We want our own cordless pool cleaning robot for the web shop, for families who are tired of hoses and floating cables. It has to find its own way over floor and walls, down to 3 m, at 10 m a minute or better, and run two hours with half of that on walls. Stay at 21.6 V, because that's what our chargers are for. The label will say 85 W average and IP68. It should move at least 12 m³ of water an hour, catch grains of 0.2 mm, and hold a kilo of wet leaves and sand (1.5 litres or more) that you can tip out without tools.

It must sink on its own. People will haul it out by hand while it's still full of water, so allow 140 N on whatever they grab. If it dies on the bottom, they fetch it with a normal telescopic pool pole: 30 mm bore, with a hole for an 8 mm snap button 13 mm from the end. No child's finger may reach the pump through the outlet. For the courier, keep it inside 470 x 430 x 270 mm and 9 kg dry, and assume the carton gets dropped. Returns in this trade are leaks, worn scrubbers and tired batteries. The customer should change the scrubbing surface at home without tools, and our repair bench must be able to open the thing and seal it again.

Plan on 30,000 a year. It sells at 499 dollars, so it has to leave the factory at about 130. The maker is an injection moulder with hand assembly. Their moulds take four slides at most, and there's no liquid glue or potting on the line.

# The design

## What the water asks

- **Depth:** 3 m is 29 kPa. On a dry box roof of 183 x 133 mm that is about 715 N.
- **Energy:** 85 W for 2 h is 170 Wh. A 6S3P pack of 2.6 Ah cells would give 21.6 x 7.8 = 168 Wh; with 3 Ah cells it gives 194 Wh. Pump speed must still follow the task.
- **Sinking and climbing:** the robot must be only slightly heavier than water. Every trapped pocket of air counts, and every newton of weight must be held up on a wall.
- **Lifting:** 140 N at the handle, out of the water.

## Layout

The latch end is the front. The robot works handle first, so the sonar and the faster brushes lead.

| Choice | Taken | Rejected | Why it loses |
|---|---|---|---|
| Running gear | Two tracks | Four driven wheels | On a step's edge the body would rest on its floor, 14 mm up. The second axle, 310 mm away, needs a gear train or two more motors with four more seals |
| Filter | Basket ahead of the dry hull | Basket on the hull | 17.5 + 122.5 + 128 = 268 mm before lid and handle, against 270 |
| Dry side | One hull for motors, pack and board | Separate sealed cans | The same three shafts leave, plus wet cables between cans |
| Hull joint | Gasket and 14 screws | Bonded | No glue on the line, and batteries must be changed |
| Wheel drive | Pinion in a ring gear | Motor on the wheel's axis | It must give 3.3 N m instead of 0.9, which takes a larger gearbox |

The cost aim settles the first and last rows: two cheap brushed gear motors drive both tracks and all four brush halves.

Water enters a floor slot, passes the basket's mesh, flows over the hull and leaves upward. The jet presses the robot to the surface.

## Tracks and brushes

A 14-tooth pinion drives 58 teeth inside the rear wheel: 0.9 x 58/14 x 0.9 = 3.36 N m, which I rate at 3.3. At the track's 67.5 mm radius that pulls 49 N a side.

I allow 0.5 N m for a front brush half, 0.3 for a rear one and 7 N for half of the weight and dirt on a wall, with the kilo of dirt taken at its weight in air. Together they ask about 0.75 N m of each motor, against 0.9 rated.

The track is moulded 1.1% short and stretched on, so there is no tensioner. In 30 MPa TPU, 41 x 3 mm carries 30 x 123 x 0.011, or about 40 N a run. New, it stays taut up to a pull of 80 N, or 60 at the loose end of the mould's tolerance. TPU relaxes, so what it keeps against the rated 49 N must be measured.

Both runs load each axle with 80 N. At the front, the outer plain bearing carries 80 x 44/19.5 = 181 N, or 3 MPa on 8 x 7.5 mm. The pull acts 23 mm outboard of the side frame's plate, so ribs tie both axles to it. One frame moulding sets the wheel and both pinion centres.

The track turns the front brushes. A second pinion in the ring gear turns the rear ones at 144 rpm, so their tips run 0.39 m/s faster than the track. Each brush sleeve is open along one side and buttons onto six dovetails, so a worn one peels off in place. Its mould uses all four slides.

## Pump and outlet

17.7 m³/h against 6 kPa is 29.5 W. At an assumed 52% for the blades, the shaft needs 57 W: 0.2 N m at 2,700 rpm, against 0.3 rated. The motor's 14 W of loss passes through an aluminium flange into the inflow.

Vanes in the duct cross the grille's slats and leave 5.0 to 5.2 mm.

## Keeping the hull dry

A 3 mm silicone cord lies in a 2.25 mm groove, squeezed by a quarter. Each shaft that leaves the hull has two lip seals with grease between them. Motors are screwed to plates on the dry side, so their screws never pass the wall. Three ribs, 17 mm deep, carry the roof. A relief valve is also the leak-test port.

Moulded lengths vary, so the hull and the side frames are located at one place each, with slots elsewhere. Three pegs in slots keep the hull's cover centred, and its screws have coarse holes.

## Materials and processes

30,000 a year pays for moulds throughout.

| Pieces | Material | Process |
|---|---|---|
| Chassis, shell, grip, tail, frames, side covers and inserts, grille, wheel discs | ASA, for sun | Injection moulding |
| Lid, basket cover and handle, panel, light guide, sonar window, duct | PC | Injection moulding |
| Basket, brush cores | ABS | Injection moulding |
| Wheels, pinions, latch; wheel bushes | Acetal; HDPE | Injection moulding |
| Tracks; brush sleeves | TPU; TPE | Injection moulding |
| Hull base; pods; hull cover | PBT-GF30 V0; PBT-GF30; clear PC V0, for the lamps | Injection moulding |
| Impeller, pole hook | PP-GF30 | Injection moulding |
| Gasket, socket cap; skirt, drain flaps | Silicone; EPDM | Compression moulding |
| Intake flap | Silicone | Liquid injection |
| Pump flange | Aluminium A380 | Die cast, bored, coated |
| Pump plate; motor plates; battery clamp | Aluminium 5052; galvanised steel; stainless 304 | Blanked |
| Brush shafts | Stainless 316 | Headed, tapped, milled, ground |
| Mesh, floats, battery pad | Fabric, foam | Die cut |
| Main and lamp boards | FR4 | Board assembly |

The handle is hollow. The shell forms its top and the grip its underside, so both leave their moulds without a trapped core.

## Bought parts and leads

Motors, battery, sonar, M8 sockets, seals, bearings and screws are bought. Leads stay inside the hull, except the sonar's, which plugs into a sealed socket. No lead crosses a moving joint. A water sensor under the roof lets the motors run only when submerged.

## Assembly and service

1. Fit the battery, drives and pods into the hull base. Fit the pump, sockets and boards into the cover.
2. Close and leak-test the hull, then add impeller and duct.
3. Screw the hull into the chassis, plug in the sonar, lower the shell on and screw it from below.
4. Fit panel, brushes, side frames, wheels, tracks and covers.
5. Drop in the basket and hook in the lid.

For a battery, pull the socket cap, undo six shell screws and unplug the sonar. Cut away the sponge strip over the hull's cover, then undo 14 cover screws and two clamp screws. A new length of strip goes over the cover afterwards.

## Check against the brief

Pump speed and the order of cleaning are control settings.

| Target | Verdict |
|---|---|
| 470 x 430 x 270 mm | Met: 425 x 384 x 238 |
| 9 kg dry | To be tested: estimated 7.9 |
| 10 m a minute | Met by calculation: 14.7 at 21.6 V, about 11.7 at 18 V under rated load |
| 2 h, half on walls; 85 W | To be tested: at the full brush drag allowed above, 2.6 Ah cells and a pump that draws 50 W on the floor would give about 96 W, 1.7 h. So the pack has dearer 3 Ah cells, 21.6 x 9 = 194 Wh, and the control holds the pump at 28 W on the floor: 96 - 22/2 = 85 W, or 2.3 h with a new pack. Below 170/194 = 88% of its capacity it falls short of 2 h, so the cells' cycle life must be worked out. Walls alone take 98 W, 2 h, with less brush drag than allowed above |
| 21.6 V | Met: 6 cells x 3.6 V |
| Climbs walls | To be tested: 4.9 kg/s at 1.9 m/s presses with 9 N, against about 4 N of weight, so the tracks need a friction of 0.45, and more as the duct's bars slow the jet. A kilo of wet sand adds about 5 N under water; they would then need 1, and may slip. So the control cleans the walls first, while the basket is light, and the floor last. Climbing with a full basket is still unsolved: it needs more thrust |
| Finds its way | To be tested: sonar, encoders and inertial unit are provided |
| Sinks | To be tested: about 0.4 kg heavier than water, once the vents clear the air |
| 12 m³/h | To be tested: 17.7 expected on walls. On the floor 50 W would move 15.7, and the pump's 28 W move about 15.7 x (28/50)^(1/3) = 12.9. What the duct's bars take still goes off each figure; if the floor then gets under 12, its pump needs more than 28 W, which takes the average over 85 W at full brush drag |
| 0.2 mm grains | Missed for part of the flow: the mesh is 180 micron, but four 1.5 mm air holes bypass it. A trial must show how much passes. The basket's socket has 0.3 mm gaps, which would bypass it too, so a sponge strip round the chassis's throat, 6 mm high, is squeezed to 5 under the basket's floor and closes them. The air holes stay open, since the robot must sink, so the buyer must say whether this bypass may remain; the answer isn't in yet. Even with the pump's full 6 kPa across them, their 7 mm² pass at most 3.5 m/s, or 0.09 m³/h, 0.5% of the flow |
| 1 kg, 1.5 litres, no tools | Met: about 2.1 litres; latch, lid and basket open by hand |
| 140 N lift | To be tested: pulled up and rearward at 45 degrees, the load's line passes 23 mm behind the rear shell screws, which carry up to 99 x 93/70/2 = 66 N each. They and the handle's arch need a pull test. The lid's raised grip can be grabbed too: whether its latch and tabs hold 140 N must be worked out |
| Pool pole | Met: 29 mm socket in the 30 mm bore, 8 mm button 75 - 62 = 13 mm from the pole's end |
| Fingers at the outlet | Missed: the vanes leave 5.2 mm at most, but they span 62 mm and bend about 0.3 mm per newton, so a small child's 5.6 mm finger probe wedges between two. Cross ribs must tie them, and aren't in the model yet. With the basket out, a hand can reach the duct from inside, where only the water sensor would hold the pump off. So 32 bars hang round the duct's mouth, at most 4.8 mm apart, and end 3.5 mm over the hull's roof. An inward push of 20 N on the tips of two puts about 60 MPa on their roots, so the duct is PC and not ABS. A finger wedged between two also bends them sideways, where 10 N on each tip gives about 80 MPa, more than PC bears. So the bars need thicker roots or a ring round their tips, and a trial with a child's finger probe must then show that they neither spread nor break. The flow they cost has to be measured |
| IP68 at 3 m | To be tested: roof sag is estimated at 0.75 mm, and creep is unknown |
| Scrubber change | To be tested: no tool needed, but the peel force and the fins' life are unknown |
| Open and reseal | To be tested: screws and gasket come apart, and the valve's port lets the bench check the seal, but how often the plastic threads can be reused is unknown |
| Carton drop | To be tested |
| Four slides, no wet glue | Glue: met, with screws, snaps, welds and self-adhesive strips. Slides: four for the brush sleeve; the other moulds' must still be counted |
| 130 dollars | Not costed, which must be done before release. Shared drives, plain bearings, and one track and one side cover for both sides serve it |

Two more weak spots remain. The front axle still tilts by an estimated 0.7 degrees under the track's pull, so its ribs must get stiffer. Each motor pod also has less play in its side frame than the mouldings may scatter along the robot, so the tolerances must be added up and the hull's locating peg or the pod's play changed; the first mouldings must then prove that fit.

design.py (build123d, millimetres) builds the pieces and their assembly, and ends with product, the parts list, where each made piece names the folder of its shop programs. Its other words: bodies: what moves as one, the first standing still; joins: how the copies of a body hold; joints: a tree, each at 0 in the pose drawn; after: joints that move first; holds_by: the pair that keeps a setting, or hand, or load; stops: copies that meet at the end of a range; couples: gears, screws, belts and cables; rolls: how it runs on the floor; cables: drawn only; order: each copy with the way it comes from, and how far; show: about six seconds of the product at work; comes_out: pulls right out; along: threaded on before the wire is fixed; beside: lies by the product; in_place: wound, tied or threaded where it sits; limbs: a latch, tab or flap that bends as part of its piece; yearly: how many are made in a year; spec: the ratings, loads, sizes and flows of such a product; drives: what moves each axis; tools: tool points with their payload. Part 1 of 4:

FILE: design.py
"""Cordless tracked pool cleaner. x runs across it, y from the nose to the handle, z up. It works handle first."""

import functools
import math

from build123d import *


WALL = 3
THIN = 2.5
DRAFT = 0.6
FAR = 400
SIDES = (1, -1)
UP, DOWN, RIGHT, LEFT, BACK, FORE = (0, 0, 1), (0, 0, -1), (1, 0, 0), (-1, 0, 0), (0, 1, 0), (0, -1, 0)

# Thread-forming screws: thread, pilot hole, clearance hole, boss, room for the head
SMALL, SMALL_PILOT, SMALL_CLEAR, SMALL_BOSS, SMALL_HEAD = 2.9, 2.3, 3.2, 6.5, 6.5
MID, MID_PILOT, MID_CLEAR, MID_BOSS, MID_HEAD = 3.5, 2.8, 3.8, 7.4, 7.6
BIG, BIG_PILOT, BIG_CLEAR, BIG_BOSS = 4.2, 3.3, 4.5, 8.4

# Tracks and wheels; axles are (y, z)
FRONT_R, REAR_R = 41.5, 73
FRONT, REAR = (-160, FRONT_R), (150, REAR_R)
SPAN = math.dist(FRONT, REAR)
RAKE = math.degrees(math.atan2(REAR[1] - FRONT[1], REAR[0] - FRONT[0]))
TRACK_X, TRACK_W, TRACK_WEB = 152.5, 41, 3
RIBS, RIB_H, RIB_W, RIB_L, RIB_GROOVE = 63, 4, 9, 38, (1.2, 1)
COG_H, COG_ROOT, COG_FLANK = 2.8, 6.6, 20  # the track's inner teeth, one behind each rib
GUIDE_X, GUIDE_H, GUIDE_PLAY = 155, 5.5, 0.5  # outboard of the ring gear they are tall, and run between a step of the wheels and the side cover
TREAD = RIB_H + TRACK_WEB
FRONT_COGS, REAR_COGS, TOOTH_W, TOOTH_GROOVE, TOOTH_FLANK, COG_PLAY = 15, 28, 6.2, 2.2, 5, 0.3
# The track is drawn as moulded, short by STRETCH, so the wheels stand into its ends; it is stretched over them.
# In TPU of 90 Shore A (30 MPa on 41 x 3) that is 40 N a run, 30 to 50 over the mould's tolerance of 0.3%, and it stays taut up to a pull of twice that; the rated pull is 49 N.
STRETCH = 0.011
WHEEL_X, WHEEL_W, WHEEL_WEB, RIM_T, FRONT_SEAT = 132, 40, 20, 2.2, 18
MODULE, RING_TEETH, PINION_TEETH, BACKLASH = 2, 58, 14, 0.3  # ring gear in the rear wheel
MESH = MODULE * (RING_TEETH - PINION_TEETH) / 2
PINION_X, PINION_W, PINION_HUB, CROSS_PIN = 134.5, 12, 2.8, (3, 18)
MOTOR = (REAR[0] - MESH, REAR[1])
BRUSH = (REAR[0] + math.sqrt(MESH**2 - (REAR_R - FRONT_R) ** 2), FRONT_R)  # rear brush
STUB_D, STUB_BORE, STUB_L, BUSH_D, HUB_D, DISC_T = 22, 17.5, 34, 27, 33.5, 3
SEAT_PLAY, RUN_PLAY = 0.1, 0.3  # across a pilot, and across a moulded journal
REAR_GATE, FRONT_GATE, GATE_RIB = 22, 10, (8, 2.6)  # each wheel is gated at this radius on a rib of its hub, so the scar runs clear of the bush's flange

# Brushes
FINS, FINGERS, FIN_T, SLIT, SLIT_DEEP = 18, 6, 1.6, 1.6, 11
BRUSH_R = FRONT_R + 0.4  # the fins reach past the tracks, and bend on the floor
BRUSH_X, BRUSH_L, CORE_D, SLEEVE_D = 1.5, 99, 42, 49
KEYS, KEY_NECK, KEY_TIP, KEY_H, WRAP_GAP = 6, 3, 5, 2, 5  # dovetails that the sleeve is buttoned onto
SHAFT_D, SHAFT_FLAT, SHAFT_PLAY, SEAT_D, CENTRE_PIN, WASHER_T = 8, 7, 0.12, 8.1, 16, 0.8
SHAFT_X, SHAFT_L, SEAT_L, OUTER_FLAT, GRIP_L = 76.5, 70, 24, 15, 7.5
COLLAR_D, COLLAR_X, COLLAR_L, SHAFT_TAP = 11, 101.5, 2.8, 9
BEARING_D, BEARING_SEAT, BEARING_L, BEARING_FLANGE, BEARING_T = 10, 9.92, 7.5, 15, 1

# Side frames and covers
FRAME_X, FRAME_LAP, FLOAT_T, FLOAT_SEAT, FLOAT_PLAY = 128, 6, 11.6, MID_BOSS + 0.4, 0.5
TUBE_D, TUBE_X = 17, 105.5  # a tube of the frame holds both bearings of a brush shaft, and plugs into the chassis
RAIL, RAIL_T, RAIL_INSET = (40, SPAN - 42), 2.2, TREAD + COG_H + 1.2  # rails behind both runs of the track, along the line of the axles
COVER_X, COVER_H, COVER_BEVEL, COVER_FLOOR, POST_END = 174, 18, 23, 15, 165
POSTS = [(70, 0), (200, 22), (200, -22)]  # along and across the line of the axles
CLIPS = [(30, 9), (30, -9), (150, 20), (150, -20), (290, 33), (290, -33)]
CLIP_W, CLIP_T, CLIP_L, BARB, BARB_RAMP = 8, 1.4, 11, 0.7, 0.6
FRAME_SCREWS = [(-100, 36), (10, 82), (70, 30), (168, 100)]
FRAME_ROOM = 0.6  # each way; a frame is located at its rear tube, and its front tube and far screws stand in slots that point there
POST_WEBS, WEB_H = [(70, 54), (200, 82)], 28.5  # along the line of the axles, and length; their height
# The track pulls outboard of the plate, so ribs hold both axles square to it
TUBE_RIB_L, TUBE_RIB_PITCH, FRAME_RIB_H = 80, 10, 17.5  # two inner ribs run back from the front tube and lap an outer one
DRIVER_WAY = 10  # between the floats and through the frames' rims and ribs, up to the shell's screws

# Chassis
FLOOR, TUB_X, TUB_TOP, NOSE_EAR, CHEEK_X, CHEEK_R, WELL_R = 14, 101.5, 114, 88.5, 110, 29.5, 44
TAIL_END = 64  # the angle at which the rear brush well ends
STUB_RIB = [(154, 83), (92, 108), (78, 108), (78, FLOOR), (88, FLOOR), (156, 65)]  # an inner rib of each side frame, from its stub round the motor's pod
INTAKE_Y, INTAKE_W, INTAKE_L = -75, 130, 26
THROAT_Y, THROAT_W, THROAT_L, THROAT_R, THROAT_TOP = -68.5, 137, 46, 5.5, 34  # the basket's socket; the chassis fills it
DRAIN, DRAIN_W, DRAIN_L = (45, -19), 44, 16
STUD_D, STUD_HEAD = 4, 5.4
SKIRT_STUDS = [(x, INTAKE_Y + y) for x in (-55, 0, 55) for y in (-22, 22)]
DRAIN_STUDS = [(-16, -17), (16, -17)]
SHELL_SCREWS = [(110, -124, NOSE_EAR, 32), (113, -20, TUB_TOP, 17), (113, 50, TUB_TOP, 27)]  # x, y, seat, depth of the core
HULL_EARS, HULL_PEG, PEG_D = [(107.5, 15), (107.5, 141)], (107.5, 5), 3.5
HULL_ROOM = 0.9  # each way; the hull is located at the right peg, and the left peg and far screws stand in slots that point there
TUB_RAMP = [(-110, NOSE_EAR), (-32, TUB_TOP)]  # the top of its side walls, as (y, z)
BULKHEAD_Y = 72.5  # ahead of it is the pump's suction room; sponge strips close it along the brim and round the hull
SPONGE_T, SPONGE_GAP, BRIM_STRIP, HULL_STRIP = 3, 2, 8, 6  # their thickness, the gap that they are squeezed to, and their widths
STRIP_Y = BULKHEAD_Y - 1
BRIM = [(50, -167.3), (85, -165.9), (102, -164.4), (108, -161.8), (111.5, -157), (114.5, -145), (120, -110), (120.6, -32), (121.8, BULKHEAD_Y + 2)]  # it runs SPONGE_GAP inside the shell

# Skin. One line for each station round the right half, from the nose to the middle of the handle;
# each runs from the foot up the wall and over the shoulder into the hand hole.
SKIN = [
    [(0, -192, 10), (0, -192, 42), (0, -187, 60), (0, -179, 76), (0, -170, 95), (0, -162, 112), (0, -154, 129), (0, -147, 144), (0, -140, 159), (0, -132, 176), (0, -108, 193), (0, -66, 198), (0, -10, 201), (0, 60, 202), (0, 121, 202), (0, 133, 199), (0, 144, 178)],
    [(50, -192, 10), (50, -192, 42), (50, -187, 60), (49, -179, 76), (48, -170, 95), (47, -162, 112), (46, -154, 129), (45, -147, 144), (44, -140, 159), (43, -132, 176), (40, -108, 193), (34, -66, 198), (25, -10, 201), (16, 60, 202), (8, 121, 202), (7, 133, 199), (6, 144, 178)],
    [(102, -191, 10), (102, -191, 42), (100, -186, 60), (97, -177, 76), (92, -168, 95), (88, -160, 112), (84, -152, 129), (81, -145, 144), (78, -138, 159), (75, -129, 175), (69, -106, 192), (58, -65, 197), (44, -8, 201), (29, 61, 202), (16, 121, 202), (14, 133, 199), (11, 144, 178)],
    [(123, -190, 10), (122, -189, 42), (120, -184, 60), (117, -175, 76), (113, -166, 95), (109, -158, 112), (105, -149, 129), (101, -142, 144), (97, -134, 159), (93, -125, 174), (85, -103, 190), (72, -63, 196), (55, -5, 201), (38, 62, 202), (23, 121, 202), (21, 133, 199), (16, 144, 178)],
    [(128, -168, 10), (127, -168, 42), (126, -163, 66), (122, -154, 78), (118, -144, 96), (115, -136, 113), (112, -129, 130), (108, -122, 145), (103, -114, 160), (98, -106, 176), (88, -91, 191), (76, -57, 196), (61, 0, 201), (45, 64, 202), (29, 121, 201), (27, 133, 198), (21, 144, 178)],
    [(129, -110, 10), (128, -110, 45), (127, -110, 82), (125, -107, 92), (121, -103, 106), (118, -99, 118), (115, -95, 131), (112, -91, 146), (107, -87, 161), (102, -82, 178), (89, -74, 194), (77, -48, 197), (64, 7, 201), (50, 67, 201), (34, 121, 201), (32, 133, 198), (25, 144, 178)],
    [(129, -66, 10), (128, -66, 45), (127, -66, 92), (126, -66, 102), (123, -66, 117), (121, -66, 126), (118, -66, 137), (114, -66, 150), (109, -64, 164), (104, -62, 180), (90, -57, 195), (78, -38, 198), (66, 14, 201), (54, 71, 201), (39, 121, 200), (37, 133, 197), (29, 144, 178)],
    [(129, -54, 10), (128, -54, 45), (127, -54, 94), (126, -54, 104), (124, -54, 120), (122, -54, 128), (119, -54, 138), (115, -54, 151), (110, -53, 165), (105, -51, 180), (90, -47, 196), (79, -29, 199), (67, 21, 201), (57, 75, 201), (44, 121, 200), (41, 134, 196), (33, 144, 178)],
    [(129, -44, 10), (128, -44, 45), (127, -44, 96), (126, -44, 106), (125, -44, 122), (119, -44, 128), (111, -44, 134), (110, -44, 150), (109, -43, 165), (105, -41, 181), (90, -35, 198), (79, -19, 200), (68, 28, 201), (59, 80, 200), (48, 122, 199), (45, 134, 195), (36, 145, 178)],
    [(129, -5, 10), (128, -5, 45), (127, -5, 103), (126, -5, 113), (125, -5, 127), (120, -5, 134), (109, -5, 142), (108, -5, 156), (107, -5, 170), (106, -5, 184), (91, -3, 202), (80, 6, 204), (69, 42, 202), (62, 87, 200), (53, 123, 198), (50, 135, 194), (40, 146, 178)],
    [(129, 45, 10), (128, 45, 45), (127, 45, 112), (126, 45, 122), (125, 45, 133), (120, 45, 141), (108, 45, 152), (107, 45, 165), (106, 45, 179), (105, 45, 193), (93, 46, 209), (80, 51, 212), (70, 71, 204), (64, 100, 199), (58, 126, 197), (55, 137, 193), (44, 147, 178)],
    [(129, 95, 10), (128, 95, 45), (127, 95, 120), (126, 95, 130), (125, 95, 139), (120, 95, 148), (107, 95, 162), (106, 95, 175), (105, 96, 188), (104, 97, 201), (95, 97, 217), (80, 98, 220), (71, 104, 208), (67, 117, 200), (63, 131, 196), (60, 141, 192), (48, 150, 178)],
    [(129, 136, 10), (128, 136, 45), (127, 136, 122), (126, 136, 134), (125, 136, 143), (120, 134, 153), (106, 133, 168), (105, 134, 183), (104, 136, 196), (104, 138, 209), (95, 138, 223), (80, 136, 226), (72, 135, 216), (69, 138, 206), (67, 143, 199), (63, 148, 191), (51, 154, 178)],
    [(128, 198, 10), (127, 198, 45), (126, 196, 100), (124, 180, 124), (122, 167, 139), (115, 160, 151), (104, 152, 169), (103, 153, 186), (102, 159, 202), (102, 165, 213), (92, 164, 227), (77, 159, 229), (69, 156, 219), (67, 156, 210), (65, 157, 201), (61, 158, 192), (51, 158, 178)],
    [(126, 218, 10), (125, 218, 45), (124, 216, 102), (121, 195, 129), (116, 180, 143), (107, 170, 155), (96, 160, 171), (91, 160, 190), (90, 175, 206), (91, 187, 219), (82, 184, 232), (68, 175, 233), (60, 170, 223), (58, 168, 214), (56, 167, 204), (53, 165, 193), (45, 162, 178)],
    [(100, 220, 10), (100, 220, 45), (99, 218, 102), (96, 200, 131), (93, 185, 146), (90, 175, 157), (81, 166, 173), (75, 167, 196), (70, 194, 211), (71, 206, 224), (64, 200, 237), (52, 187, 236), (47, 181, 226), (45, 179, 216), (43, 177, 206), (41, 173, 194), (36, 165, 178)],
    [(55, 221, 10), (55, 221, 45), (54, 219, 102), (52, 202, 131), (50, 187, 145), (47, 176, 156), (44, 168, 174), (43, 174, 200), (38, 206, 213), (38, 215, 226), (35, 209, 239), (29, 194, 238), (26, 187, 228), (25, 185, 218), (24, 183, 207), (23, 178, 195), (20, 167, 178)],
    [(0, 221, 10), (0, 221, 45), (0, 219, 102), (0, 202, 131), (0, 187, 145), (0, 176, 156), (0, 168, 174), (0, 174, 200), (0, 207, 213), (0, 216, 226), (0, 210, 239), (0, 195, 238), (0, 188, 228), (0, 186, 218), (0, 184, 207), (0, 179, 195), (0, 167, 178)],
]
# The hollow under the handle, likewise, from its foot in the tail up through the hand hole
RECESS = [
    [(0, 234, 96), (0, 206, 106), (0, 168, 121), (0, 158, 128), (0, 158, 136), (0, 158, 162), (0, 158, 170), (0, 134, 175), (0, 133, 183), (0, 134, 193), (0, 134, 204), (0, 135, 214)],
    [(28, 234, 96), (30, 206, 106), (34, 168, 121), (38, 158, 128), (42, 158, 136), (44, 158, 162), (44, 158, 170), (42, 134, 175), (40, 133, 183), (40, 134, 193), (40, 134, 204), (40, 135, 214)],
    [(44, 234, 96), (46, 206, 106), (52, 168, 121), (57, 158, 128), (61, 158, 136), (63, 158, 162), (63, 158, 170), (62, 134, 175), (61, 132, 183), (60, 133, 193), (60, 134, 204), (60, 135, 214)],
    [(52, 240, 96), (55, 213, 106), (62, 176, 121), (67, 166, 128), (71, 165, 136), (73, 163, 162), (73, 161, 170), (71, 141, 175), (70, 139, 183), (69, 140, 194), (69, 140, 205), (68, 141, 215)],
    [(54, 256, 96), (59, 246, 106), (68, 225, 121), (73, 215, 128), (77, 210, 136), (78, 200, 162), (77, 192, 172), (75, 180, 181), (71, 166, 191), (68, 160, 200), (68, 159, 210), (67, 158, 219)],
    [(46, 272, 96), (52, 272, 106), (64, 270, 121), (72, 268, 135), (78, 266, 150), (80, 262, 170), (80, 252, 186), (76, 225, 197), (60, 186, 203), (55, 175, 207), (54, 174, 215), (53, 173, 223)],
    [(26, 280, 96), (28, 280, 106), (34, 280, 121), (38, 280, 140), (42, 280, 160), (44, 276, 182), (44, 262, 200), (42, 228, 208), (33, 195, 210), (30, 187, 212), (30, 186, 219), (30, 185, 226)],
    [(0, 281, 96), (0, 281, 106), (0, 281, 121), (0, 281, 140), (0, 281, 160), (0, 277, 182), (0, 263, 201), (0, 229, 209), (0, 196, 211), (0, 188, 213), (0, 187, 220), (0, 186, 227)],
]

# Seams and openings of the skin, as (y, z)
LID_FOOT, LID_BACK, LID_GAP = 147, -3, 0.15
LID_SEAM = [(-116, LID_FOOT), (-104, 149), (-62, 164), (-6, 181), (LID_BACK, 201)]
HEM = [(-172, FRONT_R + 0.5), (-170, 62), (-152, 70), (45, 110.5), (78, 110.5), (145, 131)]  # behind the tracks
NECK, REAR_SEAM = 183, 146
GRIP_SEAM = [(134, 191), (152, 205), (186, 219.5), (220, 230)]
WINDOW_W, FRONT_WINDOW, REAR_WINDOW, WINDOW_R = 202, 86, 78, 7
GRIP_SCREWS = [(30, 196, 221.5, 9), (77, 172, 212, 9.5)]  # x, y, seat, depth of the core
TAIL_SCREWS = [(50, 117, 176, 16), (104, 138, 146, 15)]  # likewise; they are driven up through ears of the tail
PILOT_H, PILOT_PLAY = 1.2, 0.3  # each boss of the shell stands in a socket of the piece that is screwed to it
WELL_RIB_X, WELL_LEDGE = 41.5, 184  # on the rear wall of the basket well
TAIL_SPRUE = (0, 219.6, 83)
SONAR, SONAR_W, SONAR_H, SONAR_EARS = (158, 149), 76, 24, 47
SONAR_SEAT, SONAR_FLANGE, SONAR_POSTS = 154.3, 1.5, 10  # the flat seat of its window
EYE_X, EYE_D, WINDOW_T = 20, 16, SONAR[0] - SONAR_SEAT + 0.2  # the transducers pass through the window and end flush with it, in the water

# Vents let the air out at the top of each flooded room, so that the robot sinks
VENT_W, VENT_H = 6, 5  # notches under the lid's tabs, in the grille's spigot and in the handle's rear seam
GRIP_VENT = (42, 207, 221)  # x, y and floor
POST_VENT_X, POST_VENT_D = 4.1, 1.5  # in the heads of the basket cover's posts

# Lid and latch
TABS, TAB_W, TAB_Z = (-55, 0, 55), 14, 194.8
LUG = (50, -138.3)  # behind the lid's front edge
LID_SLOPE, RAMP, RAMP_L, RAMP_REST = 23, (100.3, -101), 12, 5.5  # the lid leaves up two ramps, so the latch that holds it down also holds it back
LID_WAY = (0, -math.cos(math.radians(LID_SLOPE)), math.sin(math.radians(LID_SLOPE)))
LID_STOP = [(90.5, 191), (97, 183), (103, 185), (93, 199)]  # a small rib in each rear corner, as (x, z)
FIN_Y, FIN_TOP, FIN_W = -112, 208, 84
PIVOT, PIN_D, PIN_EYE, PIN_L, KNUCKLE = (-148.3, 151.5), 3, 3.3, 65, 4
LATCH_W, LATCH_KNEE, LATCH_TIP, NOSE_LEAN, LATCH_HEEL, LATCH_SWING = 56, 139, 107, 25, (-1.8, 4.9), 102
CATCH_Z, CATCH_W, CATCH_T = 133.5, 20, 2.6  # the tongue that holds the lid down
PAWL_X, PAWL_Y, PAWL_Z, PAWL_T, PAWL_H, PAWL_BARB, PAWL_BEND = 14.9, -140, 131, 2.2, 3.6, 1, 4.5  # the spring pawls that hold the latch shut
DIMPLE_R, DIMPLE_DEEP, DOME_R, DOME_H = 40, 2.8, 24, 5.5

# Outlet and control panel
PUMP_Y, OUTLET_R, GRILLE_Z, GRILLE_H, SLATS, SLAT_PITCH = 35, 29, 202.5, 4.2, 5, 9.5
GRILLE_CLIP = (39, 44)
SLAT_CROWN, GRILLE_NOTCH = 1.5, (41, 35)
PANEL_Z, PANEL_SCREW, SOCKET_Y, BUTTON_Y, ARC_W = 202.5, (37, 84), 86.5, 104, 7.5
PANEL_SEAT, PANEL_BOSS = 1.8, 11  # the panel under its screws' heads, and the shell's bosses below it
LIGHT_ARC = [(-37, 97), (0, 116.5), (37, 97)]

# Sealed hull and what it holds
HULL_W, HULL_L, HULL_Y, HULL_FOOT, HULL_WALL, HULL_R = 183, 133, 67.5, 17.5, 3.5, 6
FLANGE, FLANGE_T, BASE_FLANGE, SCREW_LINE = 9, 4, 5, 5.3
SPLIT, HULL_TOP, TOWER_TOP = TUB_TOP + BASE_FLANGE, 140, 199
CORD, GROOVE_W, GROOVE_DEEP, GROOVE_LINE = 3, 3.9, 2.25, 0.25  # squeezed by a quarter
HULL_SCREWS = [(x, HULL_Y + s * (HULL_L / 2 + SCREW_LINE)) for x in (-82, -28, 28, 82) for s in SIDES] + [(s * (HULL_W / 2 + SCREW_LINE), y) for y in (26, 60, 92) for s in SIDES]
COVER_PEGS = [(side * 55, HULL_Y + end * (HULL_L / 2 + SCREW_LINE)) for side, end in ((1, 1), (-1, -1), (-1, 1))]
COVER_ROOM, COVER_CLEAR = 0.45, 4.2  # the pegs stand in slots that point to the middle, with this room each way, and keep the cover centred; its screws have coarse holes (ISO 273)
PAD_X, PAD_D, POD_D, POD_BORE, POD_EARS, MOTOR_X = 101, 47, 42, 37, 28.5, 111
RING_CORD, RING_ROOM, RING_L = 2, 3.25, 2.8  # an O-ring, and how much wider than its spigot and how long its chamber is
DRIVE_FACE, PUMP_FACE = (22, 2.5, 28, 3, 7), (25, 2, 38.9, 4, 8)  # centring boss, its height, bolt circle, thread and its depth
PLATE_T, PLATE_KEY = 2, (2.4, 5)  # each motor is screwed to a plate on the dry side, so no screw passes the hull's wall
SEAL_D, SEAL_W, SEALS, SEAL_TUBE, SEAL_LIP = 16, 7, 2, 21, 2  # two seals to a shaft, with grease between them, pressed from the dry side against a lip
SEAL_FOOT = PLATE_T + 1  # over the motor's face
SEAL_TOP = SEAL_FOOT + SEALS * SEAL_W
POD_END = MOTOR_X + PLATE_T + 2 * WALL
POD_LIP = FRAME_X + THIN - MOTOR_X - SEAL_TOP  # a pod's tube goes right through the side frame, so it keeps its pilot as the hull's width varies
GEAR_D, GEAR_L, CAN_L, ENCODER_L, DRIVE_SHAFT = 36, 33, 57, 14, PINION_X + PINION_W - MOTOR_X
PUMP_D, PUMP_L, PUMP_SHAFT = 57, 64, 46
# The pump motor's 14 W of loss go through its plate into an aluminium flange, whose 33 cm2 lie in the pump's inflow: 2 W/K in all, so its face stays 7 K over the water
SINK_D, SINK_T, SINK_FLOOR, SINK_H, SINK_EARS, SINK_PEGS = 54, 3, 6, 8, 36, 24
PUMP_Z = HULL_TOP - WALL - SINK_T - PLATE_T
PUMP_EARS = [(side * SINK_EARS, PUMP_Y) for side in SIDES]
INSERT_D, INSERT_L = 5, 8  # M4 heat-set insert
BATTERY, BATTERY_Y, BATTERY_Z, BATTERY_PLAY = (168, 70, 40), 43.5, 23, 1.2
BATTERY_BAND = (10, 2)  # a sponge strip round the pack takes up the play, the pack's tolerance and its swelling
BATTERY_PAD, CLAMP_Z = (60, 20, 3), BATTERY_Z + BATTERY[2] + 2  # the foam is squeezed by a third
CLAMP_T, CLAMP_W, CLAMP_L, CLAMP_BACK, CLAMP_POST = 1.5, 110, 44, 5, (45, 83.7)
BOARD_T, BOARD, BOARD_Y, BOARD_Z, BOARD_HOLES = 1.6, (150, 58), 97, 116, (69, 23)
LAMPS_FRONT, LAMPS_Y, LAMPS_Z, LAMPS_HOLES, LAMPS_EYE, LAMPS_PLUG = 88, 95, 176, 25, 7, (-12, 93)
PLUGS_UNDER = {"battery": (-50, 75), "pump": (50, 75), "right motor": (14, 75), "left motor": (-14, 75)}  # headers of the main board
PLUGS_OVER = {"charger": (-30, 84), "button": (12, 97), "lamps": (-22, 110), "sonar": (64, 97), "water": (-66, 110)}
TURRET, TURRET_D, TURRET_TOP, PLUG_TURN, NUT_T = (64, 97), 23.4, 154, 45, 2.5  # it carries the sonar's socket
SOCKETS = [(0, SOCKET_Y, TOWER_TOP), (*TURRET, TURRET_TOP)]  # of the charger and of the sonar
SOCKET_FLATS, SOCKET_HEX, SOCKET_NECK, SOCKET_H = 14, 2.2, 11, 5.5  # a socket's hexagon sits in a pocket of the cover, which takes the plug's torque
PLUG_Z, PLUG_ELBOW, PLUG_ARM = TURRET_TOP + SOCKET_H - 6.5, 19, 24
VALVE, SENSOR, SENSOR_SIZE, COVER_RIB_X = (-63, 90), (-80, 95), (14, 28, 5), 51.5  # relief valve and water sensor, behind the bulkhead
COVER_RIB_T, COVER_RIB_H = 2.2, 17  # a rib each side of the pump and one across behind it carry the roof under 3 m of water
SOCKET_HOLE, BUTTON_HOLE, BUTTON_FLANGE = 10.2, 12.2, 15.6  # M8 panel socket, 12 mm push button
GLAND_CORD, GLAND_W, GLAND_DEEP = 1, 1.3, 0.75  # the O-ring under the flange of each socket, the valve and the button
DUCT_Z, DUCT_TOP, DUCT_R, BELL, DUCT_FEET = 158, 194.5, 31, 3, (38, 21)
DUCT_BARS, DUCT_BAR, DUCT_BAR_END = 32, (2.8, 2), 3.5  # they hang round the duct's mouth, at most 4.8 mm apart, and end this far over the hull's roof, clear of its sponge strip
VANES, VANE_PITCH, VANE_T, VANE_Z = 9, 6.4, 1.4, (186, 194)  # they cross the slats of the grille, take out the swirl, and leave 5 mm: too little for a child's finger
IMPELLER_Z, IMPELLER_HUB, TIP_GAP, BLADES = 163, 14, 0.7, 3
BLADE = [(5, 7, 8), (18, 25, 12), (32, 38, 10.5)]  # radius, chord and rise of its sections

# Filter basket
BASKET_Z, BASKET_TOP, BASKET_W, BASKET_R, BASKET_LEAN = 22, 150, 186, 12, 3
BASKET_FRONT, BASKET_TOE, BASKET_BACK, BASKET_RIM = -131, -108, -13, 3
MESH_T, MESH_W, MESH_H, MESH_Z, BAR = 0.5, 154, 114, 86, 6
SIDE_MESH = (62, 82)  # its width below and above
FLAP_Z, FLAP_T, FLAP_ROOT, FLAP_STUDS = 46, 2.2, -57, [(x, -52) for x in (-45, 0, 45)]
CATCH_Y, TAB_TOP, TAB_WIDE, TAB_T, TAB_BARB, LUG_TOP = -58, 174, 22, 2.2, 1.3, 165  # two tabs of the basket snap over lugs of its cover
HANDLE_W, HANDLE_Z, HANDLE_TOP, HANDLE_WALL = 18.4, 180.5, 192.4, 2  # the lid bears on the handle, and so holds the basket on its throat
COVER_POSTS, POST_TOP, POST_HEAD = [(-76, 29, 16), (-24, 22, 14)], 182, (14, 11)  # y and foot of the posts under the handle
COVER_T, COVER_RIM, SPIGOT, SPIGOT_PLAY = 2, 9, 5, 0.1  # the gap round the spigot is finer than the mesh

# Hook for a telescopic pool pole of 30 mm bore; hook and socket are one moulding
SOCKET_D, SOCKET_L, HEAD_D, HEAD_TOP, SNAP_Z, SNAP_D = 29, 75, 32, 120, 62, 8
HOOK_W, HOOK_T, HOOK_R, HOOK_AT, HOOK_NECK = 14, 10, 31, (22, 180), 143
HOOK_PLACE, HOOK_TURN = (-360, 150, 0), 52


def lean(length, angle=DRAFT):
    return length * math.tan(math.radians(angle))


def polar(r, angle, centre=(0, 0)):
    return centre[0] + r * math.cos(math.radians(angle)), centre[1] + r * math.sin(math.radians(angle))


def facing(at, way):
    return Plane(origin=at, x_dir=BACK if abs(way[0]) == 1 else RIGHT, z_dir=way)


def peg(at, d, length, way=UP, draft=DRAFT):
    """A round boss or core pin, d across at its start, that narrows along way."""
    if not draft:
        return Solid.make_cylinder(d / 2, length, facing(at, way))
    return Solid.make_cone(d / 2, d / 2 - lean(length, draft), length, facing(at, way))


def pad(at, w, h, length, way=UP, r=0, draft=DRAFT):
    """A rectangular boss, rib or pocket, w by h at its start, that narrows along way."""
    with BuildPart() as block:
        with BuildSketch(facing(at, way)):
            RectangleRounded(w, h, r) if r else Rectangle(w, h)
        extrude(amount=length, taper=draft)
    return block.part


def slot(at, toward, d, overall, length, way=UP, draft=DRAFT):
    """An oblong core pin, d by overall at its start, that points toward a place in the same face and narrows along way."""
    with BuildPart() as pin:
        with BuildSketch(Plane(origin=at, x_dir=Vector(toward) - Vector(at), z_dir=way)):
            SlotOverall(overall, d)
        extrude(amount=length, taper=draft)
    return pin.part


def across(points, x0=-FAR, x1=FAR):
    """A side outline (y, z), drawn out from x0 to x1."""
    return Solid.extrude(Face(Wire.make_polygon([(x0, y, z) for y, z in points])), (x1 - x0, 0, 0))


def along(points, y0=-FAR, y1=FAR):
    """A front outline (x, z), drawn out from y0 to y1."""
    return Solid.extrude(Face(Wire.make_polygon([(x, y0, z) for x, z in points])), (0, y1 - y0, 0))


def both(points):
    """Places given for the right side, on both sides."""
    return [(s * x, *rest) for x, *rest in points for s in SIDES]


def symmetric(points):
    """A closed outline from its right half."""
    return [*points, *((-x, y) for x, y in reversed(points))]


def teardrop(inset):
    """The outline round both wheels, inset from the tips of the track's ribs; x runs from the front axle to the rear one."""
    front, rear, edge = FRONT_R - inset, REAR_R - inset, 90 + RAKE
    with BuildSketch() as outline:
        with BuildLine():
            nose = ThreePointArc(polar(front, edge), (-front, 0), polar(front, -edge))
            heel = ThreePointArc(polar(rear, -edge, (SPAN, 0)), (SPAN + rear, 0), polar(rear, edge, (SPAN, 0)))
            Line(nose @ 1, heel @ 0)
            Line(heel @ 1, nose @ 0)
        make_face()
    return outline.sketch


AXLES = Location(FRONT, RAKE)  # lays the line of the axles into a side view


def clip(at, out, ramp=BARB_RAMP, way=DOWN):
    """A snap arm that stands at its outer face, with its barb toward out; a ramped barb can be prised off."""
    plane = Plane(origin=at, x_dir=out, z_dir=Vector(out).cross(Vector(way)))
    with BuildPart() as arm:
        with BuildSketch(plane):
            Polygon((-CLIP_T - 0.15, 0), (0, 0), (0, CLIP_L), (BARB, CLIP_L + ramp), (BARB - 0.05, CLIP_L + 1.1), (-0.5, CLIP_L + 3.3), (-CLIP_T + 0.1, CLIP_L + 3.3), align=None)
        extrude(amount=CLIP_W / 2, both=True)
    return arm.part


def stud(at, grip, way=UP):
    """A rubber stud that is pulled through a wall as thick as grip."""
    return peg(at, STUD_D, grip, way, 0) + peg(Vector(at) + Vector(way) * grip, STUD_HEAD, 3, way, 25)


def shaft_seat(d, floor, mouth):
    """The seat of a shaft along z, with its flat toward +x: straight at its floor, and drafted from there to its mouth."""
    way = math.copysign(1, mouth - floor)
    with BuildPart() as seat:
        with BuildSketch(Plane.XY.offset(floor + way * GRIP_L)) as section:
            Circle(d / 2)
            with Locations((SHAFT_FLAT - SHAFT_D + d, 0)):
                Rectangle(d, d, mode=Mode.SUBTRACT)
        extrude(amount=-way * GRIP_L)
        extrude(Plane.XY.offset(floor + way * GRIP_L) * section.sketch_local, mouth - floor - way * GRIP_L, taper=-DRAFT)
    return seat.part


def blend(points, steps=3):
    """Points and slopes along the cubic B-spline of a row of control points."""
    out = []
    for s in range((len(points) - 3) * steps + 1):
        i = min(s // steps, len(points) - 4)
        f = s / steps - i
        share = ((1 - f) ** 3 / 6, f**3 / 2 - f * f + 2 / 3, (-(f**3) + f * f + f) / 2 + 1 / 6, f**3 / 6)
        slope = (-((1 - f) ** 2) / 2, 1.5 * f * f - 2 * f, -1.5 * f * f + f + 0.5, f * f / 2)
        out.append([[sum(w * p[c] for w, p in zip(weights, points[i:])) for c in range(3)] for weights in (share, slope)])
    return out


def sculpt(stations, depth, ends):
    """The smooth body that lies depth inside a table of stations; ends moves its first and last ring in z."""
    def beyond(a, b):
        return [2 * u - v for u, v in zip(a, b)]

    left = [[(-x, y, z) for x, y, z in stations[k]] for k in (1, -2)]
    lines = [blend([beyond(s[0], s[1]), *s, beyond(s[-1], s[-2])]) for s in (left[0], *stations, left[1])]
    rings = []
    for k, ring in enumerate(zip(*lines)):
        end = {0: ends[0], len(lines[0]) - 1: ends[1]}.get(k)
        points = []
        for (point, round_way), (up_way, _) in zip(blend([p for p, _ in ring]), blend([s for _, s in ring])):
            moved = Vector(point) - Vector(round_way).cross(Vector(up_way)).normalized() * depth
            points.append(moved if end is None else Vector(moved.X, moved.Y, point[2] + end))
        half = Edge.make_spline(points, [Vector(points[1].X, 0, 0), Vector(-points[-2].X, 0, 0)], parameters=list(range(len(points))), scale=False)
        rings.append(Wire([half, half.mirror(Plane.YZ)]))
    return Solid.make_loft(rings)


@functools.cache
def skin(depth=0.0):
    return sculpt(SKIN, depth, (-depth / 2, -depth))


@functools.cache
def recess(depth=0.0):
    return sculpt(RECESS, -depth, (-depth, depth))


def lid_room(gap=0.0):
    """All that lies above the lid's seam."""
    *foot, knee, top = LID_SEAM
    return across([(-FAR, LID_FOOT), *foot, (knee[0] - gap, knee[1] - gap * 0.3), (top[0] - gap, top[1]), (top[0] + 8, FAR), (-FAR, FAR)])


def brush_window(top, y, way):
    """The opening for a pair of brushes, from y outward; it widens downward, and the rear one outward too."""
    with BuildPart() as window:
        with BuildSketch(Plane.XZ.offset(-y - way[1] * 60)) as outline:
            Polygon(*symmetric([(WINDOW_W / 2 + 2.4, -FAR / 4), (WINDOW_W / 2 + 0.3, top)]), align=None)
            fillet(outline.vertices(), WINDOW_R)
        extrude(amount=60 * way[1], taper=DRAFT if way == BACK else 0)
    return window.part


def shell_trim():
    """All that lies below the shell's hem, behind its rear seam, in the brush window and in the hand hole."""
    neck = (REAR_SEAM, GRIP_SEAM[0][1] + 10)
    with BuildPart() as trim:
        add(across([(-FAR, HEM[0][1]), *HEM, neck, *GRIP_SEAM[1:], (FAR, GRIP_SEAM[-1][1]), (FAR, -FAR), (-FAR, -FAR)]))
        add(across([(122, 0), (124, GRIP_SEAM[0][1]), GRIP_SEAM[0], neck, (REAR_SEAM + 20, 0)], -76, 76))
        add(brush_window(FRONT_WINDOW, -160, FORE))
    return trim.part


def nose(z, proud=0.0):
    """The place (y, z) on the middle of the nose at height z, moved out square to it."""
    return polar(proud, 180 - NOSE_LEAN, (-149.3 - lean(LATCH_KNEE - z, NOSE_LEAN), z))


def dimple(depth=0.0):
    """The thumb hollow under the latch."""
    return Location((0, *nose(LATCH_TIP + 4, DIMPLE_R - DIMPLE_DEEP))) * Solid.make_sphere(DIMPLE_R + depth)


def panel_outline(inset=0.0):
    with BuildSketch() as outline:
        with BuildLine():
            Polyline((-51, 92), (-45, 71.5), (45, 71.5), (51, 92))
            ThreePointArc((51, 92), (0, 124.5), (-51, 92))
        make_face()
        fillet(outline.vertices().group_by(Axis.Y)[1], 18)
        fillet(outline.vertices().group_by(Axis.Y)[0], 9)
        if inset:
            offset(amount=-inset)
    return outline.sketch


def grille_outline(inset=0.0):
    with BuildSketch() as outline:
        Polygon(*symmetric([(37, 0.5), (42, 22), (52, 61), (40, 69.5)]), align=None)
        fillet(outline.vertices(), 6)
        if inset:
            offset(amount=-inset)
    return outline.sketch


def hull_section(gap):
    """The outline (x, z) of the hull at the bulkhead, gap outside it."""
    side, flange, ledge = HULL_W / 2 + gap, HULL_W / 2 + FLANGE + gap, SPLIT + FLANGE_T + gap
    foot = (side - lean(TUB_TOP - HULL_FOOT), FLOOR + WALL + SPONGE_GAP - gap)
    return symmetric([foot, (side, TUB_TOP - gap), (flange, TUB_TOP - gap), (flange, ledge), (side, ledge), (side - lean(HULL_TOP - SPLIT, 1), HULL_TOP + gap)])


def bulkhead():
    """The wall that closes the shell over the hull, between the duct and the tower."""
    top = 235
    section = symmetric([(0.7, TUB_TOP), (0.7 + lean(top - TUB_TOP, 0.5), top)])
    return across([(BULKHEAD_Y + y, z) for y, z in section], -135, 135) - along(hull_section(SPONGE_GAP))


def shell_ribs():
    """What stands in the hollow of the shell."""
    with BuildPart() as ribs:
        add([peg((x, y, z), MID_BOSS - 0.4, 60, draft=-DRAFT) for x, y, z, _ in both(SHELL_SCREWS)])
        add([peg((x, y, z + THIN), MID_BOSS - 0.4, 60, draft=-DRAFT) for x, y, z, _ in both(TAIL_SCREWS)])
        add([peg((x, y, z + THIN), SMALL_BOSS - 0.3, 25, draft=-DRAFT) for x, y, z, _ in both(GRIP_SCREWS)])
        add(across([(LID_BACK - 3.6, 172), (LID_BACK - 1.4, 172), (LID_BACK + 2.6, 201), (LID_BACK - 4.2, 201)], -115, 115))  # rear wall of the basket well
        add(bulkhead())
        for side in SIDES:
            add(pad((side * 88, TAIL_SCREWS[1][1], GRIP_SEAM[0][1] + 6), 48, 1.8, 35, draft=-DRAFT))  # web across the root of the handle
            add(pad((side * LUG[0], LUG[1] - 3.9, LID_FOOT + 1), 16.2, 10.4, THIN + 1, DOWN))  # brackets of the lugs that locate the lid
            add(pad((side * (RAMP[0] + 3.5), RAMP[1] - RAMP_L / 2 - 0.6, LID_FOOT + 4), 11.4, RAMP_L + 2, THIN + 4, DOWN))
    return ribs.part


def well_ledge():
    """The ledge along the rear wall of the basket well, and the two tapered ribs that stand on it."""
    front = LID_BACK - 6.4
    ledge = across([(front + 0.1, WELL_LEDGE - 5), (front, WELL_LEDGE - 4), (front + 0.2, WELL_LEDGE), (LID_BACK - 2, WELL_LEDGE), (LID_BACK - 2, WELL_LEDGE - 5)], -88, 88)
    with BuildPart() as ribs:
        for z, y, r in ((WELL_LEDGE, LID_BACK - 2.8, 3), (WELL_LEDGE + 13, LID_BACK - 0.8, 0.8)):
            with BuildSketch(Plane.XY.offset(z)):
                with Locations((WELL_RIB_X, y)):
                    Circle(r)
        loft(ruled=True)
        mirror(about=Plane.YZ)
    return [ledge, *ribs.solids()]


def panel_ears():
    """The bosses for the panel's screws, which reach into the opening of the deck."""
    ears = [pad((math.copysign(abs(x) + 5, x), y, PANEL_Z), 12, SMALL_BOSS - 0.5, THIN, DOWN, draft=0) + peg((x, y, PANEL_Z), SMALL_BOSS + 0.3, PANEL_BOSS, DOWN) for x, y in both([PANEL_SCREW])]
    return [ear - peg((*at, PANEL_Z), SMALL_PILOT, PANEL_BOSS - 2, DOWN, 0) for ear, at in zip(ears, both([PANEL_SCREW]))]


def lid_lugs():
    (x, y), top = RAMP, LID_FOOT + lean(RAMP_L, LID_SLOPE)
    ramp = across([(y, LID_FOOT), (y - RAMP_L, top), (y - RAMP_L - 1, top), (y - RAMP_L - 1.2, LID_FOOT)])
    return [pad((side * LUG[0], LUG[1], LID_FOOT), 16, 2.2, 4, draft=4) for side in SIDES] + [pad((side * x, y, LID_FOOT), THIN, 3 * RAMP_L, 6, draft=2) & ramp for side in SIDES]


def tab_notches():
    """The slots for the lid's tabs, each with a vent in its floor."""
    return [pad((x, LID_BACK - 1.2, 204), TAB_W + 1, 8.6, 204 - TAB_Z + 0.3, DOWN) + pad((x, LID_BACK - 0.5, TAB_Z), VENT_W, 6, VENT_H, DOWN, draft=3) for x in TABS]


def catch_slot():
    return across([(-175, CATCH_Z + 0.2), (-146, CATCH_Z + 0.2), (-146, CATCH_Z - 8), (-175, CATCH_Z - 8)], -PAWL_X - PAWL_BARB - 0.5, PAWL_X + PAWL_BARB + 0.5)


def catch_ribs():
    """The two ribs behind the slot that the latch's pawls snap behind."""
    foot = PAWL_Z - 3.5
    side_view = across([(-151.3, foot), (PAWL_Y - 0.05, foot), (PAWL_Y + 0.2, LID_FOOT), (-144, LID_FOOT), (-151.5, CATCH_Z + 0.2)])
    return [pad((side * (PAWL_X + 1.2), PAWL_Y - 5, LID_FOOT), 2.4, 15, LID_FOOT - foot, DOWN) & side_view for side in SIDES]


def shell_room(depth=WALL):
    """The hollow of the shell."""
    with BuildPart() as room:
        add(skin(depth))
        add(dimple(depth), mode=Mode.SUBTRACT)
        add(plinth(depth))
    return room.part


def plinth(depth=0.0):
    """The level seat of the grille and the control panel."""
    with BuildPart() as seat:
        extrude(Plane.XY.offset(PANEL_Z - depth - 7) * panel_outline(depth - 5.6), 7, taper=35)
        extrude(Plane.XY.offset(GRILLE_Z - depth - 7) * grille_outline(depth), 7, taper=2)
    return seat.part


def make_shell():
    with BuildPart() as shell:
        add(skin())
        add(shell_trim(), mode=Mode.SUBTRACT)
        add(dimple(), mode=Mode.SUBTRACT)
        add(plinth())
        add(lid_room(), mode=Mode.SUBTRACT)
        add(shell_room() - shell_ribs(), mode=Mode.SUBTRACT)
        add(lid_lugs() + well_ledge())
        add([pad((side * (GRILLE_CLIP[0] + 1.2), GRILLE_CLIP[1], GRILLE_Z - 1), 2.2, CLIP_W + 2, CLIP_L - 1, DOWN) for side in SIDES])
        extrude(Plane.XY.offset(PANEL_Z + 1) * panel_outline(3), -6, taper=DRAFT, mode=Mode.SUBTRACT)
        openings = [peg((0, PUMP_Y, GRILLE_Z + 1), 2 * DUCT_R + 0.6, 6, DOWN), catch_slot(), *tab_notches()]
        openings += [pad((side * (GRILLE_CLIP[0] - 1.5), GRILLE_CLIP[1], GRILLE_Z + 1), 3.2, CLIP_W + 0.8, 5, DOWN, draft=0) for side in SIDES]
        openings += [peg((x, y, z - 1), MID_PILOT + 0.1, deep + 1, draft=0.5) for x, y, z, deep in both(SHELL_SCREWS)]
        openings += [peg((x, y, z), SMALL_PILOT, deep + THIN, draft=0) for x, y, z, deep in both(GRIP_SCREWS)]
        openings += [peg((x, y, z + THIN - 1), MID_PILOT + 0.1, deep + 1, draft=0.5) for x, y, z, deep in both(TAIL_SCREWS)]
        add(openings, mode=Mode.SUBTRACT)
        add(catch_ribs() + panel_ears())
    return shell.part


def make_brim_seal():
    """A sponge strip that is stuck along the inside of the shell, level with the brim of the chassis."""
    skirt, line = [station[:7] for station in SKIN], [(-FAR, NOSE_EAR), *TUB_RAMP, (BULKHEAD_Y - 0.8, TUB_TOP)]
    with BuildPart() as strip:
        add(across([*((y, z - THIN) for y, z in line), *((y, z - THIN + BRIM_STRIP) for y, z in reversed(line))]))
        add(sculpt(skirt, WALL, (0, 0)), mode=Mode.INTERSECT)
        add(sculpt(skirt, WALL + SPONGE_T, (0, 0)), mode=Mode.SUBTRACT)
    return strip.part


def rear_zone(z0, z1, draft=0.0):
    """All that lies behind the shell's rear seam between two heights, and the front of the hand hole."""
    rise = lean(190, draft)
    with BuildPart() as zone:
        add(across([(HEM[-1][0] + 0.2, 0), (HEM[-1][0] + 0.2, HEM[-1][1]), (REAR_SEAM + 0.2, GRIP_SEAM[0][1] + 10.2), *GRIP_SEAM[1:], (FAR, GRIP_SEAM[-1][1]), (FAR, 0)]))
        add(across([(120, 0), (120, GRIP_SEAM[0][1]), GRIP_SEAM[0], (REAR_SEAM, GRIP_SEAM[0][1] + 10), (REAR_SEAM + 20, 0)], -75.8, 75.8))
        add(across([(110, z0), (300, z0 + rise), (300, z1 - rise), (110, z1)]), mode=Mode.INTERSECT)
    return zone.part


@functools.cache
def rear_room(depth=WALL):
    """The hollow of the tail and of the handle's underside."""
    return (skin(depth) & pad((0, 175, 30), 300, 150, 197.5, draft=0)) - recess(depth)

def boss_socket(at, d):
    """The room for the end of a boss d across; it widens toward its mouth."""
    return peg(at, d + PILOT_PLAY, PILOT_H, draft=-15)


def grip_boss(x, y, seat):
    """The tube round the head of a screw in the handle."""
    with BuildPart() as boss:
        for z, wall in ((seat - 24, 2.3), (seat + THIN + PILOT_H, 1.8)):
            with BuildSketch(Plane.XY.offset(z)):
                with Locations((x, y)):
                    RectangleRounded(SMALL_HEAD + 2 * wall, SMALL_HEAD + 2 * wall, SMALL_HEAD / 2 + wall - 1)
        loft(ruled=True)
    return boss.part


def grip_vents():
    """Two notches in the rim of the handle's underside, one to each side of the hand."""
    return [pad(at, VENT_W, 10, 2 * VENT_H, draft=-3) for at in both([GRIP_VENT])]


def make_grip():
    """The underside of the handle: a ring round the hand hole."""
    bosses = [grip_boss(x, y, z) for x, y, z, _ in both(GRIP_SCREWS)]
    with BuildPart() as grip:
        add(skin() & rear_zone(NECK, FAR).fuse(*bosses))
        add(recess(), mode=Mode.SUBTRACT)
        add(rear_room().cut(*bosses), mode=Mode.SUBTRACT)
        add(pad((0, GRIP_SEAM[0][0] - 6.3, NECK), 112, 8.4, THIN, r=1))  # flange that stiffens the front of the ring
        add([peg((x, y, z), SMALL_HEAD, 30, DOWN, -DRAFT) + peg((x, y, z), SMALL_CLEAR, THIN + 1, draft=0) for x, y, z, _ in both(GRIP_SCREWS)], mode=Mode.SUBTRACT)
        add([boss_socket((x, y, z + THIN), SMALL_BOSS - 0.3) for x, y, z, _ in both(GRIP_SCREWS)], mode=Mode.SUBTRACT)
        add(grip_vents(), mode=Mode.SUBTRACT)
    return grip.part


def sonar_outline(grow=0.0):
    with BuildSketch() as outline:
        SlotOverall(SONAR_W + 2 * grow, SONAR_H + 2 * grow)
    return outline.sketch


def tail_notches():
    """Room for the rear axles, open to the front and below."""
    points = [(100, 0), (REAR[0] + 59, 0), *(polar(59, a, REAR) for a in range(0, 91, 15)), (100, REAR[1] + 62)]
    return [across(points, side * 105, side * FAR) for side in SIDES]


def tail_zone():
    return rear_zone(FRONT_R - 0.5, NECK + 0.1, DRAFT)


def tail_ears():
    """Four tongues that reach under bosses of the shell; the outer ones stand on shelves."""
    thick, (outer, _, seat, _) = THIN + PILOT_H, TAIL_SCREWS[1]
    tongues = [pad((x, y - 6, z + thick / 2 - lean(4)), 12, thick - 2 * lean(12), 50, BACK, draft=-DRAFT) for x, y, z, _ in both(TAIL_SCREWS)]
    return tongues + [pad((side * (outer + 10), REAR_SEAM + 0.5, seat + thick / 2), 50, THIN, 40, BACK, draft=-DRAFT) for side in SIDES]


def tail_holes():
    return [peg((x, y, z - 0.5), MID_CLEAR, THIN + 0.5, draft=0) + boss_socket((x, y, z + THIN), MID_BOSS - 0.4) for x, y, z, _ in both(TAIL_SCREWS)]


def make_tail():
    wall = facing((0, *SONAR), BACK)
    with BuildPart() as tail:
        add(skin() & tail_zone().fuse(*tail_ears()))
        add(recess(), mode=Mode.SUBTRACT)
        add(rear_room().cut(*tail_ears()), mode=Mode.SUBTRACT)
        add([brush_window(REAR_WINDOW, 180, BACK), *tail_notches()], mode=Mode.SUBTRACT)
        extrude(wall.offset(-1.5) * sonar_outline(3.2), SONAR_SEAT - SONAR[0] + 1.5, taper=2)
        add([peg((side * SONAR_EARS, SONAR[0] - 1, SONAR[1]), SMALL_BOSS, SONAR[0] - 1 - SONAR_SEAT + SONAR_POSTS, FORE) for side in SIDES])
        add(peg(Vector(TAIL_SPRUE) - Vector(0, 2, 0), 7, 2, BACK, 10))  # the pad that takes the sprue
        extrude(wall.offset(2) * sonar_outline(0.3), -8, taper=1, mode=Mode.SUBTRACT)
        add(tail_holes(), mode=Mode.SUBTRACT)
        add([peg((side * SONAR_EARS, SONAR_SEAT - SONAR_POSTS, SONAR[1]), SMALL_PILOT, 10.5, BACK, 0) for side in SIDES], mode=Mode.SUBTRACT)
    return tail.part


def make_sonar_window():
    with BuildPart() as window:
        extrude(sonar_outline(2.5), -SONAR_FLANGE, taper=2)
        extrude(sonar_outline(), WINDOW_T, taper=2)
        extrude(Plane.XY.offset(-SONAR_FLANGE) * sonar_outline(-2), SONAR_FLANGE + WINDOW_T - 2, taper=2, mode=Mode.SUBTRACT)
        add([peg((side * EYE_X, 0, WINDOW_T), EYE_D + 0.4, 2, DOWN, -10) for side in SIDES], mode=Mode.SUBTRACT)
    return window.part


def lid_fin(depth=0.0):
    """The raised grip across the lid."""
    with BuildPart() as fin:
        for z, w, t in ((178, FIN_W + 18, 22), (FIN_TOP - depth, FIN_W, 10)):
            with BuildSketch(Plane.XY.offset(z)):
                with Locations((0, FIN_Y)):
                    RectangleRounded(w - 2 * depth, t - 2 * depth, 4.5 - depth)
        loft(ruled=True)
        fillet(fin.faces().sort_by(Axis.Z)[-1].edges(), 3.5 - depth)
    return fin.part


def lid_ears():
    return [(side * (LATCH_W / 2 + 0.3), side * PIN_L / 2) for side in SIDES]


def make_lid():
    with BuildPart() as lid:
        add(skin() & lid_room(LID_GAP))
        add(lid_fin())
        for x0, x1 in lid_ears():
            with BuildSketch(Plane.YZ.offset(x0)):
                with Locations(PIVOT):
                    Circle(KNUCKLE - 0.5)
                Polygon((PIVOT[0] - KNUCKLE + 0.3, LID_FOOT), (PIVOT[0] + 5, LID_FOOT), (PIVOT[0] + 9, PIVOT[1] + KNUCKLE - 0.5), (PIVOT[0], PIVOT[1] + KNUCKLE - 0.5), (PIVOT[0] - KNUCKLE + 0.5, PIVOT[1]), align=None)
            extrude(amount=x1 - x0)
        add(skin(WALL), mode=Mode.SUBTRACT)
        add(lid_fin(THIN), mode=Mode.SUBTRACT)
        tab = [(LID_BACK - 8, TAB_Z), (LID_BACK + 6, TAB_Z), (LID_BACK + 6, TAB_Z + 1.2), (LID_BACK + 2.5, TAB_Z + 2.6), (LID_BACK - 0.3, TAB_Z + 2.6), (LID_BACK - 0.4, TAB_Z + 4.8), (LID_BACK - 8.1, TAB_Z + 4.8)]
        add([across(tab, x - TAB_W / 2, x + TAB_W / 2) for x in TABS])
        add([pad((side * (HANDLE_W / 2 + 2.2), -43, 187), 1.8, 58, 14, draft=-DRAFT) & skin(WALL / 2) for side in SIDES])  # ribs astride the basket's handle
        add([along([(side * x, z) for x, z in LID_STOP], LID_BACK - 5.6, LID_BACK - 3.4) & skin(WALL / 2) for side in SIDES])
        add([pad((side * (RAMP[0] + 3), RAMP[1] - RAMP_REST, LID_FOOT + lean(RAMP_REST + 1, LID_SLOPE) + 0.3), 8, 2, 25, draft=-DRAFT) & skin(WALL / 2) for side in SIDES])  # feet on the ramps
        add(peg((-PIN_L / 2, *PIVOT), PIN_EYE, PIN_L, RIGHT, 0), mode=Mode.SUBTRACT)
    return lid.part


def latch_face():
    """The tip and the knee of the latch's outer face, as (y, z)."""
    face, tip = PIVOT[0] - KNUCKLE, nose(LATCH_TIP, THIN + 0.1)
    return tip, (face, tip[1] + (face - tip[0]) / math.tan(math.radians(NOSE_LEAN)))


def latch_dome(depth=0.0):
    return Location((0, *nose(LATCH_TIP - 2, THIN + DOME_H - DOME_R)), (0, 0, 90)) * Solid.make_sphere(DOME_R - depth)


def make_latch():
    (tip, knee), thick = latch_face(), THIN / math.cos(math.radians(NOSE_LEAN))
    face = knee[0]
    with BuildPart() as latch:
        with BuildSketch(Plane.YZ):
            Polygon(tip, (tip[0] + thick, tip[1]), (face + THIN, knee[1] - 0.55), (face + THIN, PIVOT[1] - KNUCKLE - 1.5), polar(KNUCKLE, -60, PIVOT), (face, PIVOT[1]), knee, align=None)
            with Locations(PIVOT):
                Circle(KNUCKLE)
                Polygon((0, 0), polar(KNUCKLE, 75), LATCH_HEEL, (0.7 - KNUCKLE, LATCH_HEEL[1] - 0.2), (-KNUCKLE, LATCH_HEEL[1] - 1), (-KNUCKLE, 0), align=None)  # its square head, whose heel stops it on the lid
                Circle(PIN_D / 2, mode=Mode.SUBTRACT)
        extrude(amount=LATCH_W / 2, both=True)
        fillet([e for e in latch.edges() if abs(e.center().Z - tip[1]) < 0.01 and abs(e.center().X) > LATCH_W / 2 - 1], 5)
        add(latch_dome() & across([(tip[0] + 1, tip[1]), (face + 1, knee[1]), (-FAR, knee[1]), (-FAR, tip[1] + lean(FAR + tip[0], 1))]))
        add(latch_dome(THIN), mode=Mode.SUBTRACT)
        tongue = CATCH_Z - 0.2 - CATCH_T / 2
        add(pad((0, nose(tongue)[0] - 1.5, tongue), CATCH_W, CATCH_T, 7, BACK, draft=1))
        root = nose(PAWL_Z)[0] - 1.5 - PAWL_Y
        pawl = [(-PAWL_T, root), (0, root), (0, 0), (PAWL_BARB, 1.2), (PAWL_BARB - 0.05, 1.7), (-0.4, 4.2), (0.25 - PAWL_T, 4.2)]
        for side in SIDES:
            with BuildSketch(Plane.XY.offset(PAWL_Z)) as arm:
                Polygon(*[(side * (PAWL_X + x), PAWL_Y + y) for x, y in pawl[::side]], align=None)
            add(extrude(arm.sketch, PAWL_H, both=True, mode=Mode.PRIVATE) & pad((0, PAWL_Y + root, PAWL_Z), LATCH_W, PAWL_H, 5 - root, BACK))
    return latch.part


def make_grille():
    top, crown = GRILLE_H, OUTLET_R**2 / (2 * SLAT_CROWN)
    with BuildPart() as slats:
        with BuildSketch():
            with GridLocations(0, SLAT_PITCH, 1, SLATS):
                Rectangle(3 * OUTLET_R, 3.2)
            Circle(OUTLET_R + 1, mode=Mode.INTERSECT)
        extrude(amount=top + SLAT_CROWN, taper=6)
        add(peg((0, -2 * OUTLET_R, top + SLAT_CROWN - 0.1 - crown), 2 * crown, 4 * OUTLET_R, BACK, 0), mode=Mode.INTERSECT)
    with BuildPart() as grille:
        extrude(grille_outline(), top, taper=25)
        extrude(grille_outline(THIN), top - THIN, taper=25, mode=Mode.SUBTRACT)
        add(peg((0, PUMP_Y, top - 1), 2 * DUCT_R - 0.2, top + 7, DOWN))  # spigot that meets the duct
        add([peg((0, PUMP_Y, 0), 2 * OUTLET_R, 9, way, -DRAFT) for way in (UP, DOWN)], mode=Mode.SUBTRACT)
        add(pad((0, PUMP_Y, DUCT_TOP - GRILLE_Z), 2 * DUCT_R + 2, VENT_W, VENT_H), mode=Mode.SUBTRACT)  # vents of the suction room
        with Locations((0, PUMP_Y)):
            add(slats.part)
        add([pad((*at, top), 7, 6, 1.2, DOWN, r=2, draft=10) for at in both([GRILLE_NOTCH])], mode=Mode.SUBTRACT)
        for side in SIDES:
            add(pad((side * (GRILLE_CLIP[0] - 0.7), GRILLE_CLIP[1], top - 1), CLIP_T + BARB + 0.6, CLIP_W + 0.4, top - 1, DOWN))
            add(clip((side * GRILLE_CLIP[0], GRILLE_CLIP[1], 0), (side, 0, 0), 0))
    return grille.part


def light_arc(width):
    with BuildSketch() as arc:
        with BuildLine():
            path = ThreePointArc(*LIGHT_ARC)
        SlotArc(path, width)
    return arc.sketch


def make_panel():
    with BuildPart() as panel:
        extrude(panel_outline(), THIN, taper=20)
        with Locations(*[(x, y, THIN) for x, y in both([PANEL_SCREW])]):
            CounterBoreHole(SMALL_CLEAR / 2, SMALL_HEAD / 2 - 0.3, THIN - PANEL_SEAT)
        extrude(light_arc(ARC_W + 0.2), THIN, mode=Mode.SUBTRACT)
        add(peg((0, SOCKET_Y, 0), SOCKET_NECK + 4, THIN, draft=0), mode=Mode.SUBTRACT)
        add([peg((0, BUTTON_Y, THIN), 16.4, 0.8, DOWN, 45), peg((0, BUTTON_Y, 0), 14.6, THIN, draft=0)], mode=Mode.SUBTRACT)
    return panel.part
